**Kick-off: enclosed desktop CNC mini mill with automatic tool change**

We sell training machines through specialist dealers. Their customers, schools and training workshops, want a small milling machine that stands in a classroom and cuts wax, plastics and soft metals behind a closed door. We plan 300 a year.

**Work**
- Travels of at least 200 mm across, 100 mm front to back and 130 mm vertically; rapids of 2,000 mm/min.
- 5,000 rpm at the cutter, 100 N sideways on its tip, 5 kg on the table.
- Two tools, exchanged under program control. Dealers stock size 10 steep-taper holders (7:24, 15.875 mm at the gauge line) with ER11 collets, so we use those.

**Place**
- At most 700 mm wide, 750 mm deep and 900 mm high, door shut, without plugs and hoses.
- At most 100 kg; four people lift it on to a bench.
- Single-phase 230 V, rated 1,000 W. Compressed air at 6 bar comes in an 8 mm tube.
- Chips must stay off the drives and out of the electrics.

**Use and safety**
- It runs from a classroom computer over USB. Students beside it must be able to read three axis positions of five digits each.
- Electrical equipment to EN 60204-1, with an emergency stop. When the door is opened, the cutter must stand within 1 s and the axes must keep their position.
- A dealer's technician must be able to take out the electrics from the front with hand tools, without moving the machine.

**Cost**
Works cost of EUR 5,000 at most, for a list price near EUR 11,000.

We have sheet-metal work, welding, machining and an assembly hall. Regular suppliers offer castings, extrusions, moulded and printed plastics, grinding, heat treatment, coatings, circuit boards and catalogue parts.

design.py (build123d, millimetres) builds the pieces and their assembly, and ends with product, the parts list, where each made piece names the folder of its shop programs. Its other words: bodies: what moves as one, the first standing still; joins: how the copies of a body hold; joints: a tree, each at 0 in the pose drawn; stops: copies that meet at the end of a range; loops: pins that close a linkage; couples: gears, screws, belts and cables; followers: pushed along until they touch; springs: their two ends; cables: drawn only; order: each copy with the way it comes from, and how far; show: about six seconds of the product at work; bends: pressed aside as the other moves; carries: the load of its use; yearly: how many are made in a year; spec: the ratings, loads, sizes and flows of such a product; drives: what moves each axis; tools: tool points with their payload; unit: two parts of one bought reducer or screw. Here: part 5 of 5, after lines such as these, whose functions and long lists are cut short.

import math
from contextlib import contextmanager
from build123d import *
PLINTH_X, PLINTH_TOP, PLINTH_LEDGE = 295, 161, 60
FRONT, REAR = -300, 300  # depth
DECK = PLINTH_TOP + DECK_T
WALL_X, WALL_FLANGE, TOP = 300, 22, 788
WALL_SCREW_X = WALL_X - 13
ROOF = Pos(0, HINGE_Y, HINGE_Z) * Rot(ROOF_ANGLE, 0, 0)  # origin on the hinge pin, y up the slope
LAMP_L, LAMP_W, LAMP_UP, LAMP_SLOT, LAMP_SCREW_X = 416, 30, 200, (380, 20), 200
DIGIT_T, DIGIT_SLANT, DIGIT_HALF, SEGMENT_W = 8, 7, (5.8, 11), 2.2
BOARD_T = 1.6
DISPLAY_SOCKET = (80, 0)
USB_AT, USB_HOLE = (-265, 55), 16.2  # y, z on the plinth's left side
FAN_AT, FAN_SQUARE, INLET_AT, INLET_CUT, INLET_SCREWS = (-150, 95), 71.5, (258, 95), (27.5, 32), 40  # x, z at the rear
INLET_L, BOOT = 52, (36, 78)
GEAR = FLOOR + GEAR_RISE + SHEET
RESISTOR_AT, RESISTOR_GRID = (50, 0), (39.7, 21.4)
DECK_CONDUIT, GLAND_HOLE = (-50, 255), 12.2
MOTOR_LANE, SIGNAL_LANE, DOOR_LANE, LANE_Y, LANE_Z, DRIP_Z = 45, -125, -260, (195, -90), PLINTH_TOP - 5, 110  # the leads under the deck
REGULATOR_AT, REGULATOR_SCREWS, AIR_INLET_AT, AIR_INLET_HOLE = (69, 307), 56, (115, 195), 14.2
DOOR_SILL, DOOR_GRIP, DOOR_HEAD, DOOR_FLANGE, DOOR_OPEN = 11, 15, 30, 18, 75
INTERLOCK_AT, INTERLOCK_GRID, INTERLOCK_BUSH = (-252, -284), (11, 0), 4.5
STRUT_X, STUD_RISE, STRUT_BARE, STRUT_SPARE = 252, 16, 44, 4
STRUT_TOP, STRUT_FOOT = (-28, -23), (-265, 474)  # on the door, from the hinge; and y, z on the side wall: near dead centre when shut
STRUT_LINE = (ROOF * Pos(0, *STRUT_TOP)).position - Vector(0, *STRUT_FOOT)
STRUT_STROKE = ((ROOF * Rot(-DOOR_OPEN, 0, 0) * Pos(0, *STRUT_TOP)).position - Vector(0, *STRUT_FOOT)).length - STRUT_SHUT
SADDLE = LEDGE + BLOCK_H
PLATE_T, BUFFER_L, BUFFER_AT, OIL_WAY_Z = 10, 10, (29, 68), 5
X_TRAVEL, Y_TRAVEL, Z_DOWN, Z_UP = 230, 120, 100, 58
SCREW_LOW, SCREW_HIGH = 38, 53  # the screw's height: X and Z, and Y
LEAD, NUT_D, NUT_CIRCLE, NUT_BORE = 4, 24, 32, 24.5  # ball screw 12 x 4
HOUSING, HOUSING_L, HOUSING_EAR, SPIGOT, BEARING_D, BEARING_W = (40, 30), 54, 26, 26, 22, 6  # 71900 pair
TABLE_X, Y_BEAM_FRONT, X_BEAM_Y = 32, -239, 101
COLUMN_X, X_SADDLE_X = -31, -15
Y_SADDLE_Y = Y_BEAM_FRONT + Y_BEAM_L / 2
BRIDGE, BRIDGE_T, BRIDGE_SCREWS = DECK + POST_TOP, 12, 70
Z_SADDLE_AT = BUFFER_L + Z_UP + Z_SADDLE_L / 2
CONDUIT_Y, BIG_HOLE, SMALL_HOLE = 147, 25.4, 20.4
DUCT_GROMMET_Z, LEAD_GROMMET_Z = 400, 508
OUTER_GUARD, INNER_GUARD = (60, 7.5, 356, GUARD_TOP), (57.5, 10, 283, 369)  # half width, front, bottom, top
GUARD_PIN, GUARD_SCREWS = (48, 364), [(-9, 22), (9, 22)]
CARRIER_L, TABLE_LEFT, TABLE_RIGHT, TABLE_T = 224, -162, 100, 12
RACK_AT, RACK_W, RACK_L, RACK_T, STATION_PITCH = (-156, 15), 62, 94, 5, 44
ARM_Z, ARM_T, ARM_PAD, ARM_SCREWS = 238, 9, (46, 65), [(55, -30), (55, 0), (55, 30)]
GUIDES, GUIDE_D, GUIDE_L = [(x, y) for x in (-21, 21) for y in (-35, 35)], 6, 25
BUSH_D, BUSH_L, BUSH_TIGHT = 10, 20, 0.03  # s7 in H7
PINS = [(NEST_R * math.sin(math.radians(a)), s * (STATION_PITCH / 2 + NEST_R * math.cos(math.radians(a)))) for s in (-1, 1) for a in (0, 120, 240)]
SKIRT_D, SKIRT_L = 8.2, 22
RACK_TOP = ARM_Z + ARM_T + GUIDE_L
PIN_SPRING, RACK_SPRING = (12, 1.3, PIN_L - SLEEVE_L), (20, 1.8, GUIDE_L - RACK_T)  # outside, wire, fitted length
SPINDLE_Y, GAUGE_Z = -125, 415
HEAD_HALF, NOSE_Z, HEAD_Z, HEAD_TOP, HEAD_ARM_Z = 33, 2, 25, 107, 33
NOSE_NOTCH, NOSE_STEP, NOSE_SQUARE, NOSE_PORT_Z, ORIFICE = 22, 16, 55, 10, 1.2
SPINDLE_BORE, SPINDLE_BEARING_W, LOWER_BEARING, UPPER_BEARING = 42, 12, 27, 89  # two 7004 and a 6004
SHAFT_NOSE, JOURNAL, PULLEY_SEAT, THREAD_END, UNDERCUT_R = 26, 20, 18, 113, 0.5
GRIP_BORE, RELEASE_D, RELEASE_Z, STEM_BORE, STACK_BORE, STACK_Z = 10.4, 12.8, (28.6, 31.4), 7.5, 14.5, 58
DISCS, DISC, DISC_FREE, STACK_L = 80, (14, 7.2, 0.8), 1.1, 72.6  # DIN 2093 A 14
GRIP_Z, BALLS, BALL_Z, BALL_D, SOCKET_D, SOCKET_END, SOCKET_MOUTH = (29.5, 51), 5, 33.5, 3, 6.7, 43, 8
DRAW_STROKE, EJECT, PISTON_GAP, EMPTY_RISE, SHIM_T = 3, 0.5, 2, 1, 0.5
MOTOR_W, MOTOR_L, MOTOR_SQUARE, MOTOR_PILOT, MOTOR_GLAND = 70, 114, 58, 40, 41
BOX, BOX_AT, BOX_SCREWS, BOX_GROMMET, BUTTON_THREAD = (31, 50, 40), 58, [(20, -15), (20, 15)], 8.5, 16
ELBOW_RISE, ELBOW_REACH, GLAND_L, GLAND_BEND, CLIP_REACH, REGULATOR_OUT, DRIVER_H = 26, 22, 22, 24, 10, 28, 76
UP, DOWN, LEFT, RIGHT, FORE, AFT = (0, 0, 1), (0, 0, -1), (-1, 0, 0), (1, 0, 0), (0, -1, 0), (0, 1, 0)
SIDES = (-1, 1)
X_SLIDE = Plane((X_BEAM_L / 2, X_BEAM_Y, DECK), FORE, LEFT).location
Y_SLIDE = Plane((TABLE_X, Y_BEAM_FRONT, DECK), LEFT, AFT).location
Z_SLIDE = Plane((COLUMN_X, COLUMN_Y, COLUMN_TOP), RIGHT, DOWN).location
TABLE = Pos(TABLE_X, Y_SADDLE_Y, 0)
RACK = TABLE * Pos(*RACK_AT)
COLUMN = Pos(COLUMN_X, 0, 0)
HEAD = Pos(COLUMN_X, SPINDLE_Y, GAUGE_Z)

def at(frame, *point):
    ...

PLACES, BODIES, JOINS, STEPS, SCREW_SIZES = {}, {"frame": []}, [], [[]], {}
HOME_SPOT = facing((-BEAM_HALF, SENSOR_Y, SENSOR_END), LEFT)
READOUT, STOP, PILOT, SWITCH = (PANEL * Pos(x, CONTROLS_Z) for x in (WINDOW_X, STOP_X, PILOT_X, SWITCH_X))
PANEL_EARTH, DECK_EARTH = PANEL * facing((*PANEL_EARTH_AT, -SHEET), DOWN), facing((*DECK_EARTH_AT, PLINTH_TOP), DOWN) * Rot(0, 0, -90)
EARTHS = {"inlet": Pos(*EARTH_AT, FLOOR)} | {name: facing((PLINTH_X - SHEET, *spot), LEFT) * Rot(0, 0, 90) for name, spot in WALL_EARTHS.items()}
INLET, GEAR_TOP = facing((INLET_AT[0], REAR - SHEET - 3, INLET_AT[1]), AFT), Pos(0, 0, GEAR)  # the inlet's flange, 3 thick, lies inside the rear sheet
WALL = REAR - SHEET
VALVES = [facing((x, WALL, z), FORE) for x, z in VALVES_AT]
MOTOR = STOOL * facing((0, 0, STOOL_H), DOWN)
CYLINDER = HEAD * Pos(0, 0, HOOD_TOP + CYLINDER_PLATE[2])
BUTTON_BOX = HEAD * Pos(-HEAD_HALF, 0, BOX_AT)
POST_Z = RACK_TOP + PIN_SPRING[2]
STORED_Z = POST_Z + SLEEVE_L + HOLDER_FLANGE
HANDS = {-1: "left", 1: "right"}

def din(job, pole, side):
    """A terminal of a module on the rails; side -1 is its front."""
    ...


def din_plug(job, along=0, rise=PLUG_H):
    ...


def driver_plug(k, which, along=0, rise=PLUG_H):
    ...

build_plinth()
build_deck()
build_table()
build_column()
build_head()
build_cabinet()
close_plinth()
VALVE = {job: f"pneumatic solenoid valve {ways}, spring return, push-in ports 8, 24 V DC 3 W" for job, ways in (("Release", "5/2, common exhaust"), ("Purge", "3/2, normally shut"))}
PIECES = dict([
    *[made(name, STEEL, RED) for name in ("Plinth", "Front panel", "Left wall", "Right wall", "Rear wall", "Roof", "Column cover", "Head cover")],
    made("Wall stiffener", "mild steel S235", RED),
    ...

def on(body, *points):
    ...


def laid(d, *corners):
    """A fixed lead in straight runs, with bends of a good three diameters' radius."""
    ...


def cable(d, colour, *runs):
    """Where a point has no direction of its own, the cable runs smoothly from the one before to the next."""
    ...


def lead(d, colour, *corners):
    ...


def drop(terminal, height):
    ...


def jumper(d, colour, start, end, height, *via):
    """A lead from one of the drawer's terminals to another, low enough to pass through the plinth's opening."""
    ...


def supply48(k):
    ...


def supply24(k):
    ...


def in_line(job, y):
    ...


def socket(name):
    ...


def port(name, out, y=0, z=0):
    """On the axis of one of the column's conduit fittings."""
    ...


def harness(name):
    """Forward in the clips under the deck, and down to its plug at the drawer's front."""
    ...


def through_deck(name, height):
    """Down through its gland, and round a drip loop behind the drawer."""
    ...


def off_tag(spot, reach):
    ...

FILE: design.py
def in_bent_gland(angle, beyond=0):
    return at(Pos(DECK_CONDUIT[0] - GLAND_BEND, DECK_CONDUIT[1], DECK + 6) * Rot(0, -angle, 0), GLAND_BEND, 0, beyond)


# Corrugated conduits, each from the end that is nearer to the plinth. Between their fittings they hang free: the feed rolls along
# the deck, and at the left end of X the wall pushes the motor's loop 40 aside. Each point is given to the nearest body
CONDUITS = {
    "feed": (19, on("frame", in_bent_gland(90, 5), in_bent_gland(90, 25), (-140, 259, 188), (-175, 261, 186), (-207, 258, 199), (-220, 248, 229), (-208, 232, 264), (-168, 185, 287))
             + on("column", port("feed", 28), port("feed", 11))),
    "motor": (25, on("column", port("motor", 11), port("motor", 25), (-135, 140, 356), (-187, 118, 391), (-221, 70, 484))
              + on("head", (-197, 15, 564), (-146, -22, 593), (-93, -41, 601), at(MOTOR, -MOTOR_W / 2 - 11, 0, -MOTOR_GLAND))),
    "air": (25, on("column", port("air", 11), port("air", 23), (95, 152, 349), (126, 140, 411))
            + on("head", (121, -20, 548), (91, -44, 605), (52, -62, 625))),
    "Z": (19, on("column", port("Z", 11), port("Z", 25), (77, 143, 463), (111, 130, 492), (129, 100, 548), (110, 75, 620), (67, 60, 674),
                 (24, 56, 698), (6.2, 56, 701))),
}
HOME_LEAD = [(22, 160, -40), (40, CONDUIT_Y, -1), (48, CONDUIT_Y, 0), (58, CONDUIT_Y, 0), (70, 132, 0), (60, 72, 0), (55, 56, 0)]
AIR_LOOP = [(45, 230, 52), (8, 228, 86), (-26, 226, 48), (-10, 208, 9), (0, 182, 0), (0, 168, 0), (0, 148, 9), (3, 140, 32), (8, 145, 66)]  # slack for the X travel


def lane(conduit, *aside):
    return [(body, point + Vector(aside)) for body, point in CONDUITS[conduit][1]]


def up_the_feed(d, name, aside, back):
    """From its plug to the feed conduit, and in a lane beside that conduit's middle into the column's duct."""
    middle = cable(0, "", on("frame", in_bent_gland(0, -22), *map(in_bent_gland, (0, 30, 60))), CONDUITS["feed"][1], on("column", port("feed", -14)))
    (_, mouth), *inside_it = [(body, Plane(point, Vector(AFT).cross(Vector(way)), way).from_local_coords((aside, back))) for body, point, way in middle["through"]]
    return laid(d, *harness(name)[::-1], (mouth.X, mouth.Y, DRIP_Z), mouth) + inside_it


MAINS, BEHIND = list(zip(SIDES, ("brown", "blue"))), -55  # wires cross the drawer behind its front row

# Mains, 230 V 4.5 A: fused filter inlet, main switch, plug, terminal block; from there the 24 V supply and, through the contactor, the 48 V supply.
# Earth: inlet to a stud on the plinth; from three more studs the front panel, the deck, and through the terminal block both supplies.
# Above the deck there is 48 V at most.
# 48 V, 21 A: by 4 mm2 to two fuses. One feeds the X, Y and Z stepper drivers (2.8, 1.7 and 2.8 A a phase, 3 A from the rail, 0.75 mm2); the other,
# through the spindle contactor, the spindle driver (10 A, 15 A peak, 1.5 mm2). Its chopper puts the spindle's 15 J into the brake resistor.
# 24 V, 2.2 A: motion board, and from it the purge valve, work light, fan, pilot lamp and both safety relays.
# 24 V behind the stop relay's contact: both contactors' coils, the Z brake, the release valve and, by its six-way signal lead, the spindle driver's logic (0.1 A).
# 5 V, 1 A, made on the motion board: processor, step and direction signals, display board.
# Inputs of the motion board: three home switches, clamp and release switches, release button, both relays, the stepper drivers' ready contacts.
# Hall sensors: spindle driver, by a five-core lead with a plug of its own.
# On the motion board, leads with unlike pins have unlike JST plugs (XH, XA or PH, 2 to 6 ways); the display's 5 V lead alone has a five-way PH.
# The stop button opens the stop relay. Whatever the processor does, that cuts all four drives, the Z brake's coil and the release valve.
# The motion board resets the relay on a start from the host. The brake also falls in when a stepper driver trips or loses its supply,
# and the release valve is fed only through the spindle driver's standstill contact.
# The door switch opens the door relay. One contact breaks the return of the step signals, so the axes stand powered and keep their place.
# A diode in each step and direction line leaves the pulses no other way back.
# The other drops the spindle contactor, which takes the driver off the rail and lays the brake resistor across it: the spindle stands in 0.3 s.
# The driver's logic stays alive, so its standstill contact closes and the release button works with the door open.
CABLES = [
    *[cable(d, "black", stations) for d, stations in CONDUITS.values()],
    # from the plinth through the conduits: spindle motor, its Hall sensors, Z motor, the head's switches on one spliced cable, Z brake, Z home
    cable(7, "black", up_the_feed(7, "spindle", 0, 3.7),
          on("column", port("feed", -36, 0, 23), port("motor", -14)), lane("motor", 0, 0, 0), on("head", at(MOTOR, 12 - MOTOR_W / 2, 0, -MOTOR_GLAND))),
    cable(3, "grey", up_the_feed(3, "Hall", 5.1, 2.8), on("column", port("feed", -36, 6, 23), port("motor", -14, 5, 4)), lane("motor", 0, 5, 4),
          on("head", at(MOTOR, 12 - MOTOR_W / 2, -5, -MOTOR_GLAND - 4))),
    cable(6, "black", up_the_feed(6, "Z motor", -3, -2.7), on("column", (COLUMN_X - 4, 134, 345), (COLUMN_X + 8, 136, 420), port("Z", -14)), lane("Z", 0, 0, 0)),
    cable(4, "black", up_the_feed(4, "head", 2.3, -4.4), on("column", port("air", -14, 0, -7.5)), lane("air", 0, 0, -7.5),
          on("head", (30, -25, 612), (-20, 4, 606), (-68, 4, 590), (-72, 0, 540), (-74, -30, 490), *[at(BUTTON_BOX, -BOX[0] / 2, y, 0) for y in (45, 30, -1)])),
    *[cable(3, "black", on("head", at(CYLINDER, x, 32, z), at(CYLINDER, x + 3, 38, z), (15, -84, 622), (52, -62, 617.5))) for x, z in ((-5, 34), (5, 30))],
    cable(3, "black", up_the_feed(3, "brake", -5.3, 2.2), on("column", (COLUMN_X - 4, 140, 345), (COLUMN_X + 8, 141, 420), port("Z", -14, 4.6)), lane("Z", 0, 4.6, 0)),
    cable(3, "grey", up_the_feed(3, "Z home", 5.3, -0.3), on("column", port("feed", -45, 14, 10), *[(COLUMN_X + x, y, LEAD_GROMMET_Z + z) for x, y, z in HOME_LEAD])),
    # air: inlet, regulator, tee, each valve, column duct, cylinder and nose; at rest the release valve holds the piston up
    cable(8, "black", on("frame", (AIR_INLET_AT[0], REAR - 10, AIR_INLET_AT[1]), (AIR_INLET_AT[0], REAR - 22, AIR_INLET_AT[1]), (115, 254, 222), (115, 270, 280), (115, 270, 297))),
    cable(8, "black", on("frame", (23, 270, 297), (23, 270, 280), (-3, 268, 254), (-29, 268, 282), (-25, 262, 470), (-10, 240, 520), (18, 236, 518),
                         (30, 260, 508), (30, 280, 508))),
    cable(8, "black", on("frame", (23, 270, 317), (23, 270, 340), (28, 240, 410), (30, 232, 446), (30, 260, 466), (30, 280, 466))),
    *[cable(8, colour, on("frame", (x, 280, z), (x, 266, z), (x, 258, z), (x - 3, 234, z - 24)),
            on("column", *[(COLUMN_X + dx + across_duct, y, DUCT_GROMMET_Z + dz - drop) for across_duct, y, drop in AIR_LOOP],
               port("air", -26, dx, dz + 6), port("air", -10, dx, dz)), lane("air", 0, dx, dz), on("head", *tail))
      for colour, x, z, dx, dz, tail in (("blue", 48, 501, -4, -2, [(40, -84, 622), (34, -105, 614), (34, -118, 605)]),
                                         ("black", 12, 501, 0, 5, [(38, -80, 630), (34, -100, 627), (34, -116, 627)]),
                                         ("orange", 12, 459, 4, -2, [(40, -66, 606), (31, -95, 589), (29, -125, 555), (28, -125, 470), (28, -125, 434)]))],
    # on the deck, and down into the plinth
    lead(6, "black", *drop(at(Y_SLIDE, 0, SCREW_HIGH - 30, -PLATE_T - 34), DECK + 3)[::-1], (122, -262, 170), (122, 5, 172), (256, 5, 172), (256, 165, 172), (172, 215, 210),
         *through_deck("Y motor", 210)),
    lead(4, "black", *drop(at(Y_SLIDE * HOME_SPOT, 0, -6, 3), 178)[::-1], (116, -2, 178), (215, -2, 180), (264, -2, 169), (264, 180, 169), (198, 222, 204),
         *through_deck("Y home", 204)),
    lead(6, "black", *[at(X_SLIDE, x, SCREW_LOW, -PLATE_T - 50) for x in (-37, -64)], (146, 212, 210), *through_deck("X motor", 210)),
    lead(4, "black", *drop(at(X_SLIDE * HOME_SPOT, 0, -6, 3), 180)[::-1], (120, 215, 204), *through_deck("X home", 204)),
    cable(7, "black", on("frame", at(ROOF, 189, LAMP_UP + 5, -6), at(ROOF, 215, LAMP_UP + 12, -12), (270, 255, 755), *[(WALL_SCREW_X - CLIP_REACH, 291.3, z) for z in (722, 704)]),
          laid(7, *[(WALL_SCREW_X - CLIP_REACH, 291.3, z) for z in (305, 285)], (287, 280, 205), *through_deck("light", 214))),
    *[cable(3.5, "black", on("frame", at(spot, 48, 0, 22), at(spot, 47, -2, 30), (62, 260, 440), (20, 280, 412), (x, 290, 370)),
            laid(3.5, (x, 290, 350), (x, 290, z), *through_deck(job, z))) for job, spot, x, z in zip(VALVE, VALVES, (-12, -16), (200, 205))],
    lead(3, "black", (*INTERLOCK_AT, DECK), (*INTERLOCK_AT, 135), (-205, DOOR_LANE, LANE_Z), (din_plug("door")[0], DOOR_LANE, LANE_Z), *drop(din_plug("door"), LANE_Z)),
    # mains and earth; the front panel's leads have a bight beside the drawer, so that it can be laid aside
    *[lead(3, colour, *[at(INLET, 7 * s, 3, z) for z in (-INLET_L - 8, -105)], (258 + 3 * s, 150, 28), (258 + 3 * s, -110, 28), (258 + 3 * s, -20, 125),
           (258 + 3 * s, -180, 125), *[at(SWITCH, 9 * s, 8, z) for z in (-55, -32)]) for s, colour in MAINS],
    *[lead(3, colour, *[at(SWITCH, 9 * s, -8, z) for z in (-32, -52)], (244 + 3 * s, -220, 60), (244 + 3 * s, -120, 60), (240 + 3 * s, -120, 100),
           *drop(din_plug("mains", 3 * s), 100)) for s, colour in MAINS],
    *[jumper(3, colour, din("mains", 1 + k, 1), din("drives", 1 + k, -1), 108 + 4 * k) for k, (_, colour) in enumerate(MAINS)],
    *[jumper(3, colour, din("drives", 1 + k, 1), supply48(k), 108 + 4 * k) for k, (_, colour) in enumerate(MAINS)],
    *[jumper(3, colour, din("mains", 1 + k, 1), supply24(k), 76 + 4 * k, (200, -25), (-60, -25)) for k, colour in enumerate(("brown", "blue", "green"))],
    jumper(3, "green", din("mains", 3, 1), supply48(2), 90, (212, 100)),
    lead(3, "green", *[at(INLET, 0, 7, z) for z in (-INLET_L - 8, -95)], (250, 205, 30), *off_tag(EARTHS["inlet"], 50)[::-1]),
    lead(3, "green", *off_tag(EARTHS["gear"], 100), *drop(din_plug("mains", 9), 92)),
    lead(3, "green", *off_tag(EARTHS["deck"], 70), (235, -185, 150), *off_tag(DECK_EARTH, 60)[::-1]),
    lead(3, "green", *off_tag(EARTHS["panel"], 140), (272, -115, 34), (272, -250, 34), (240, -284, 45), *off_tag(PANEL_EARTH, 40)[::-1]),
    # 48 V; the spindle contactor's first pole is normally open, its third normally closed, and its fifth is the coil
    *[jumper(3, "black", supply48(3 + min(k, 2)), driver_plug(k, "power", 10), 135) for k in range(4)],
    *[jumper(4, "red", supply48(k), din(job, 0, 1), height, (x, -40), in_line(job, BEHIND))
      for job, k, x, height in (("stepper fuse", 8, 50, 106), ("spindle fuse", 6, 70, 90))],
    *[jumper(3, "red", din("stepper fuse", 0, -1), driver_plug(k, "power", 5), 135, in_line("stepper fuse", -128)) for k in range(3)],
    jumper(3, "red", din("spindle fuse", 0, -1), din("spindle", 0, 1), 116, in_line("spindle fuse", BEHIND)),
    jumper(3, "black", supply48(5), din("spindle", 2, 1), 100),
    *[jumper(3, colour, din("spindle", pole, -1), end, height) for colour, pole, along, x in (("red", 0, 5, 33), ("white", 2, 0, -33))
      for end, height in ((driver_plug(3, "power", along), 135), ((RESISTOR_AT[0] + x, RESISTOR_AT[1], GEAR + 10), 96 + 2 * pole))],
    # 24 V, signals and the stop circuit
    *[jumper(2, colour, supply24(k), socket("24 V"), 76 + 3 * k) for k, colour in ((3, "black"), (4, "red"))],
    *[jumper(3.5, "grey", socket(name), driver_plug(k, "signal"), 135.5) for k, name in enumerate(("X", "Y", "Z", "spindle"))],
    *[jumper(4, "grey", socket(name), din(job, 0, 1), height, (-90, BEHIND), (135, BEHIND)) for name, job, height in (("safety", "stop", 132), ("door", "door", 127))],
    *[jumper(2, colour, din("stop", relay, 1), din("drives", pole, -1), 124) for colour, relay, pole in (("red", 2, 0), ("black", 3, 3))],
    *[jumper(2, colour, din("door", relay, 1), din("spindle", 4, side), 122 + side) for colour, relay, side in (("red", 2, -1), ("black", 3, 1))],
    lead(5, "yellow", at(STOP, 0, 13, -47), at(STOP, 0, 13, -70), (120, -228, 142), *drop(din_plug("stop"), 142)),
    lead(3, "black", at(PILOT, 0, 0, -20), at(PILOT, 0, 0, -60), *drop(socket("pilot"), 85)),
    lead(4, "grey", *[at(READOUT, *DISPLAY_SOCKET, z) for z in (-DIGIT_T - BOARD_T, -40)], *drop(socket("display"), 110)),
    lead(4, "black", (18 - PLINTH_X, *USB_AT), (50 - PLINTH_X, *USB_AT), *drop(socket("USB"), 100)),
    lead(3, "black", (FAN_AT[0] + 40, 285, FAN_AT[1]), (FAN_AT[0] + 58, 285, FAN_AT[1]), *harness("fan")),
]


def slide(name, on, moves, point, axis, low, high, **more):
    return {"name": name, "type": "slide", "on": on, "moves": moves, "at": point, "axis": axis, "range": [low, high], **more}


def hinge(name, on, point, axis, **more):
    return {"name": name, "type": "hinge", "on": on, "moves": name, "at": point, "axis": axis, **more}


def stops(joint, *ends):
    return [{"joint": joint, "at": value, "between": pair} for value, *pair in ends]


X_LEFT, X_RIGHT = -X_TRAVEL / 2 - X_SADDLE_X, X_TRAVEL / 2 - X_SADDLE_X
RELEASE, RACK_YIELD, POST_YIELD, RAPID = DRAW_STROKE + PISTON_GAP, GUIDE_L - BUSH_L, PIN_SPRING[2] - SKIRT_L, 2000 / 60

RACK_X = TABLE_X + RACK_AT[0] - COLUMN_X
EMPTY_STATION_Y = SPINDLE_Y - Y_SADDLE_Y - RACK_AT[1] - STATION_PITCH / 2

product = {
    "name": "Enclosed desktop CNC mini mill",
    "yearly": 300,
    "pieces": PIECES,
    "bodies": BODIES,
    "joins": JOINS,
    "joints": [
        slide("X", "frame", "column", (COLUMN_X, X_BEAM_Y, DECK + SADDLE), RIGHT, X_LEFT, X_RIGHT, after={"Z": Z_UP}),  # the head is raised to pass the rack
        slide("Y", "frame", "table", at(TABLE, 0, 0, DECK + SADDLE), AFT, -Y_TRAVEL / 2, Y_TRAVEL / 2),
        slide("Z", "column", "head", at(Z_SLIDE, 0, SADDLE, Z_SADDLE_AT), UP, -Z_DOWN, Z_UP),  # the controller keeps each cutter off the table by its length
        hinge("X screw", "frame", at(X_SLIDE, 0, SCREW_LOW, HOUSING_L), RIGHT),
        hinge("Y screw", "frame", at(Y_SLIDE, 0, SCREW_HIGH, HOUSING_L), AFT),
        hinge("Z screw", "column", at(Z_SLIDE, 0, SCREW_LOW, HOUSING_L), UP),
        hinge("spindle", "head", at(HEAD, 0, 0, LOWER_BEARING), DOWN),
        hinge("spindle rotor", "head", at(MOTOR, 0, 0, 0), DOWN),
        slide("release", "head", "piston", at(CYLINDER, 0, 0, 0), DOWN, 0, RELEASE),
        slide("drawbar", "spindle", "drawbar", at(HEAD, 0, 0, GRIP_Z[1]), DOWN, 0, DRAW_STROKE),  # its balls also roll 1.2 outward
        slide("tool", "spindle", "tool", at(HEAD, 0, 0, 0), DOWN, 0, EJECT),  # once the balls have rolled back it comes right out
        slide("guard", "column", "guard", at(COLUMN, 0, *GUARD_PIN), UP, BRIDGE - INNER_GUARD[2], Z_UP),
        slide("rack", "table", "rack", at(RACK, 0, 0, RACK_TOP), DOWN, 0, RACK_YIELD),
        *[slide(f"post {k}", "rack", f"post {k}", at(RACK, *pin, POST_Z), DOWN, 0, POST_YIELD) for k, pin in enumerate(PINS, 1)],
        slide("stored tool", "rack", "stored tool", at(RACK, 0, -STATION_PITCH / 2, STORED_Z), UP, 0, 70, comes_out=True),  # the posts' O-rings catch it
        # shut, the door's weight gives 4.9 N m against 1 N m of the gas springs; open, they give 11 N m against its 7.8
        hinge("door", "frame", at(ROOF, 0, 0, 0), LEFT, range=[0, DOOR_OPEN], holds_by=["Strut rod-1", "Strut tube-1"]),
        slide("stop button", "frame", "stop button", at(STOP, 0, 0, 12), AFT, 0, 5),  # it latches, and is twisted to come back
        slide("release button", "head", "release button", at(BUTTON_BOX, -BOX[0] / 2, -BOX[1] / 2, 0), AFT, 0, 2.5),
        hinge("main switch", "frame", at(SWITCH, 0, 0, 0), AFT, range=[0, 90], holds_by=["Switch knob-1", "Main switch-1"]),
        hinge("fan", "frame", (FAN_AT[0], WALL - 10, FAN_AT[1]), AFT),
        *[hinge(f"{hand} tube", "door", at(ROOF, s * STRUT_X, *STRUT_TOP), RIGHT) for s, hand in HANDS.items()],  # a ball joint at each end
        *[slide(f"{hand} rod", f"{hand} tube", f"{hand} rod", (s * STRUT_X, *STRUT_FOOT), tuple(-STRUT_LINE.normalized()), 0, STRUT_STROKE) for s, hand in HANDS.items()],
    ],
    "loops": [{"between": [f"{hand} rod", "frame"], "at": (s * STRUT_X, *STRUT_FOOT), "axis": RIGHT} for s, hand in HANDS.items()],
    "stops": [
        *stops("Y", (-Y_TRAVEL / 2, "Y saddle-1", "Buffer-1"), (Y_TRAVEL / 2, "Y saddle-1", "Buffer-2")),
        *stops("X", (X_RIGHT, "X saddle-1", "Buffer-3"), (X_LEFT, "X saddle-1", "Buffer-4")),
        *stops("Z", (Z_UP, "Z saddle-1", "Buffer-5"), (-Z_DOWN, "Nut block-3", "Buffer-6")),
        *stops("release", (0, "Piston-1", "Release cylinder-1"), (RELEASE, "Piston-1", "Release cylinder-1")),
        *stops("drawbar", (0, "Gripper ball-1", "Pull stud-1")),
        *stops("door", (0, "Door pane-1", "Door buffer-1"), (DOOR_OPEN, "Door rib-1", "Door stop-1")),
        *stops("stored tool", (0, "Tool holder-2", "Rack post-1")),
        *stops("rack", (0, "Rack bush-1", "Rack guide-1"), (RACK_YIELD, "Rack bush-1", "Rack arm-1")),
        *[stop for k in range(1, len(PINS) + 1)
          for stop in stops(f"post {k}", (0, f"Rack post-{k}", f"Post pin-{k}"), (POST_YIELD, f"Rack post-{k}", "Rack plate-1"))],
    ],
    "couples": [
        *[{"follows": f"{axis} screw", "drive": axis, "ratio": -360 / LEAD, "between": [f"{axis} ball screw-1", f"{axis} ball nut-1"], "unit": True} for axis in "XYZ"],
        {"follows": "spindle rotor", "drive": "spindle", "between": ["Motor pulley-1", "Spindle pulley-1"], "belt": "Belt-1"},
    ],
    "followers": [
        {"joint": "drawbar", "between": ["Drawbar cap-1", "Push bolt-1"], "toward": -1},
        {"joint": "tool", "between": ["Pull stud-1", "Gripper-1"], "toward": -1},
        {"joint": "guard", "between": ["Cap screw M3x4-1", "Outer guard-1"], "toward": -1},
    ],
    "bends": [[f"Post ring-{k}", f"Tool holder-{n}"] for k in range(1, len(PINS) + 1) for n in (1, 2)],
    "springs": [  # the discs draw the tool in with 690 N, and take 810 N at the end of the release stroke
        {"copy": "Disc spring stack-1", "from": ["spindle", at(HEAD, 0, 0, STACK_Z)], "to": ["drawbar", at(HEAD, 0, 0, STACK_Z + STACK_L)]},
        *[{"copy": f"Rack spring-{k}", "from": ["table", at(RACK, *guide, ARM_Z + ARM_T)], "to": ["rack", at(RACK, *guide, RACK_TOP - RACK_T)]} for k, guide in enumerate(GUIDES, 1)],
        *[{"copy": f"Post spring-{k}", "from": ["rack", at(RACK, *pin, RACK_TOP)], "to": [f"post {k}", at(RACK, *pin, POST_Z)]} for k, pin in enumerate(PINS, 1)],
    ],
    # Thrust is torque x 2 pi x 0.9 / lead; a stepper is rated at half its holding torque. The piston is 50 across, at 6 bar.
    "drives": [
        {"joint": "X", "by": ["X motor-1", "X motor rotor-1"], "rated": 840, "peak": 1690, "speed": RAPID},
        {"joint": "Y", "by": ["Y motor-1", "Y motor rotor-1"], "rated": 290, "peak": 590, "speed": RAPID},
        {"joint": "Z", "by": ["Z motor-1", "Z motor rotor-1"], "rated": 840, "peak": 1690, "speed": RAPID, "brake": True},
        {"joint": "spindle", "by": ["Spindle motor-1", "Spindle motor rotor-1"], "rated": 0.76, "peak": 1.1, "speed": 5000 * 6},
        {"joint": "release", "by": ["Release cylinder-1", "Piston-1"], "rated": 1000, "peak": 1178, "speed": 20},
        {"joint": "fan", "by": ["Fan frame-1", "Fan rotor-1"], "rated": 0.004, "peak": 0.006, "speed": 3000 * 6},
    ],
    "tools": [{"on": "End mill-1", "at": at(HEAD, 0, 0, -65), "payload_kg": 0.3}, {"on": "Table-1", "at": at(TABLE, 0, 0, BRIDGE + BRIDGE_T + TABLE_T), "payload_kg": 5}],
    "carries": [{"on": ["Table-1"], "newtons": 50}],
    "cables": CABLES,
    "order": STEPS[0],
    "show": [
        {"light": True, "move": {"X": 20, "Y": -30, "Z": -60, "spindle": 720}, "seconds": 0.8},
        {"move": {"X": 110, "spindle": 1440}, "seconds": 0.7, "steady": True},
        {"move": {"Y": 45, "spindle": 2160}, "seconds": 0.6, "steady": True},
        {"move": {"X": 20, "spindle": 2880}, "seconds": 0.7, "steady": True},
        {"move": {"Z": 40, "spindle": 3240}, "seconds": 0.6},
        {"move": {"X": RACK_X, "Y": EMPTY_STATION_Y}, "seconds": 0.8},
        {"move": {"Z": STORED_Z - GAUGE_Z + EJECT}, "seconds": 0.7},
        {"move": {"release": RELEASE}, "seconds": 0.3},
        {"move": {"release": 0}, "seconds": 0.3},
        {"move": {"Z": 40}, "seconds": 0.6},
        {"move": {"X": 0, "Y": -55}, "seconds": 0.6},
        {"move": {"door": DOOR_OPEN}, "seconds": 1},
    ],
    "spec": {"grams": 75000, "volts": 230, "watts": 1000, "size": [2 * WALL_X, None, TOP],
             "loads": [{"on": "End mill-1", "newtons": 100, "way": RIGHT}],
             "flows": [{"of": "air", "in": at(HEAD, HEAD_HALF - 7, 0, NOSE_PORT_Z), "out": at(HEAD, SHAFT_NOSE / 2 + 0.25, 0, NOSE_Z + 1), "bore": ORIFICE}]},
}
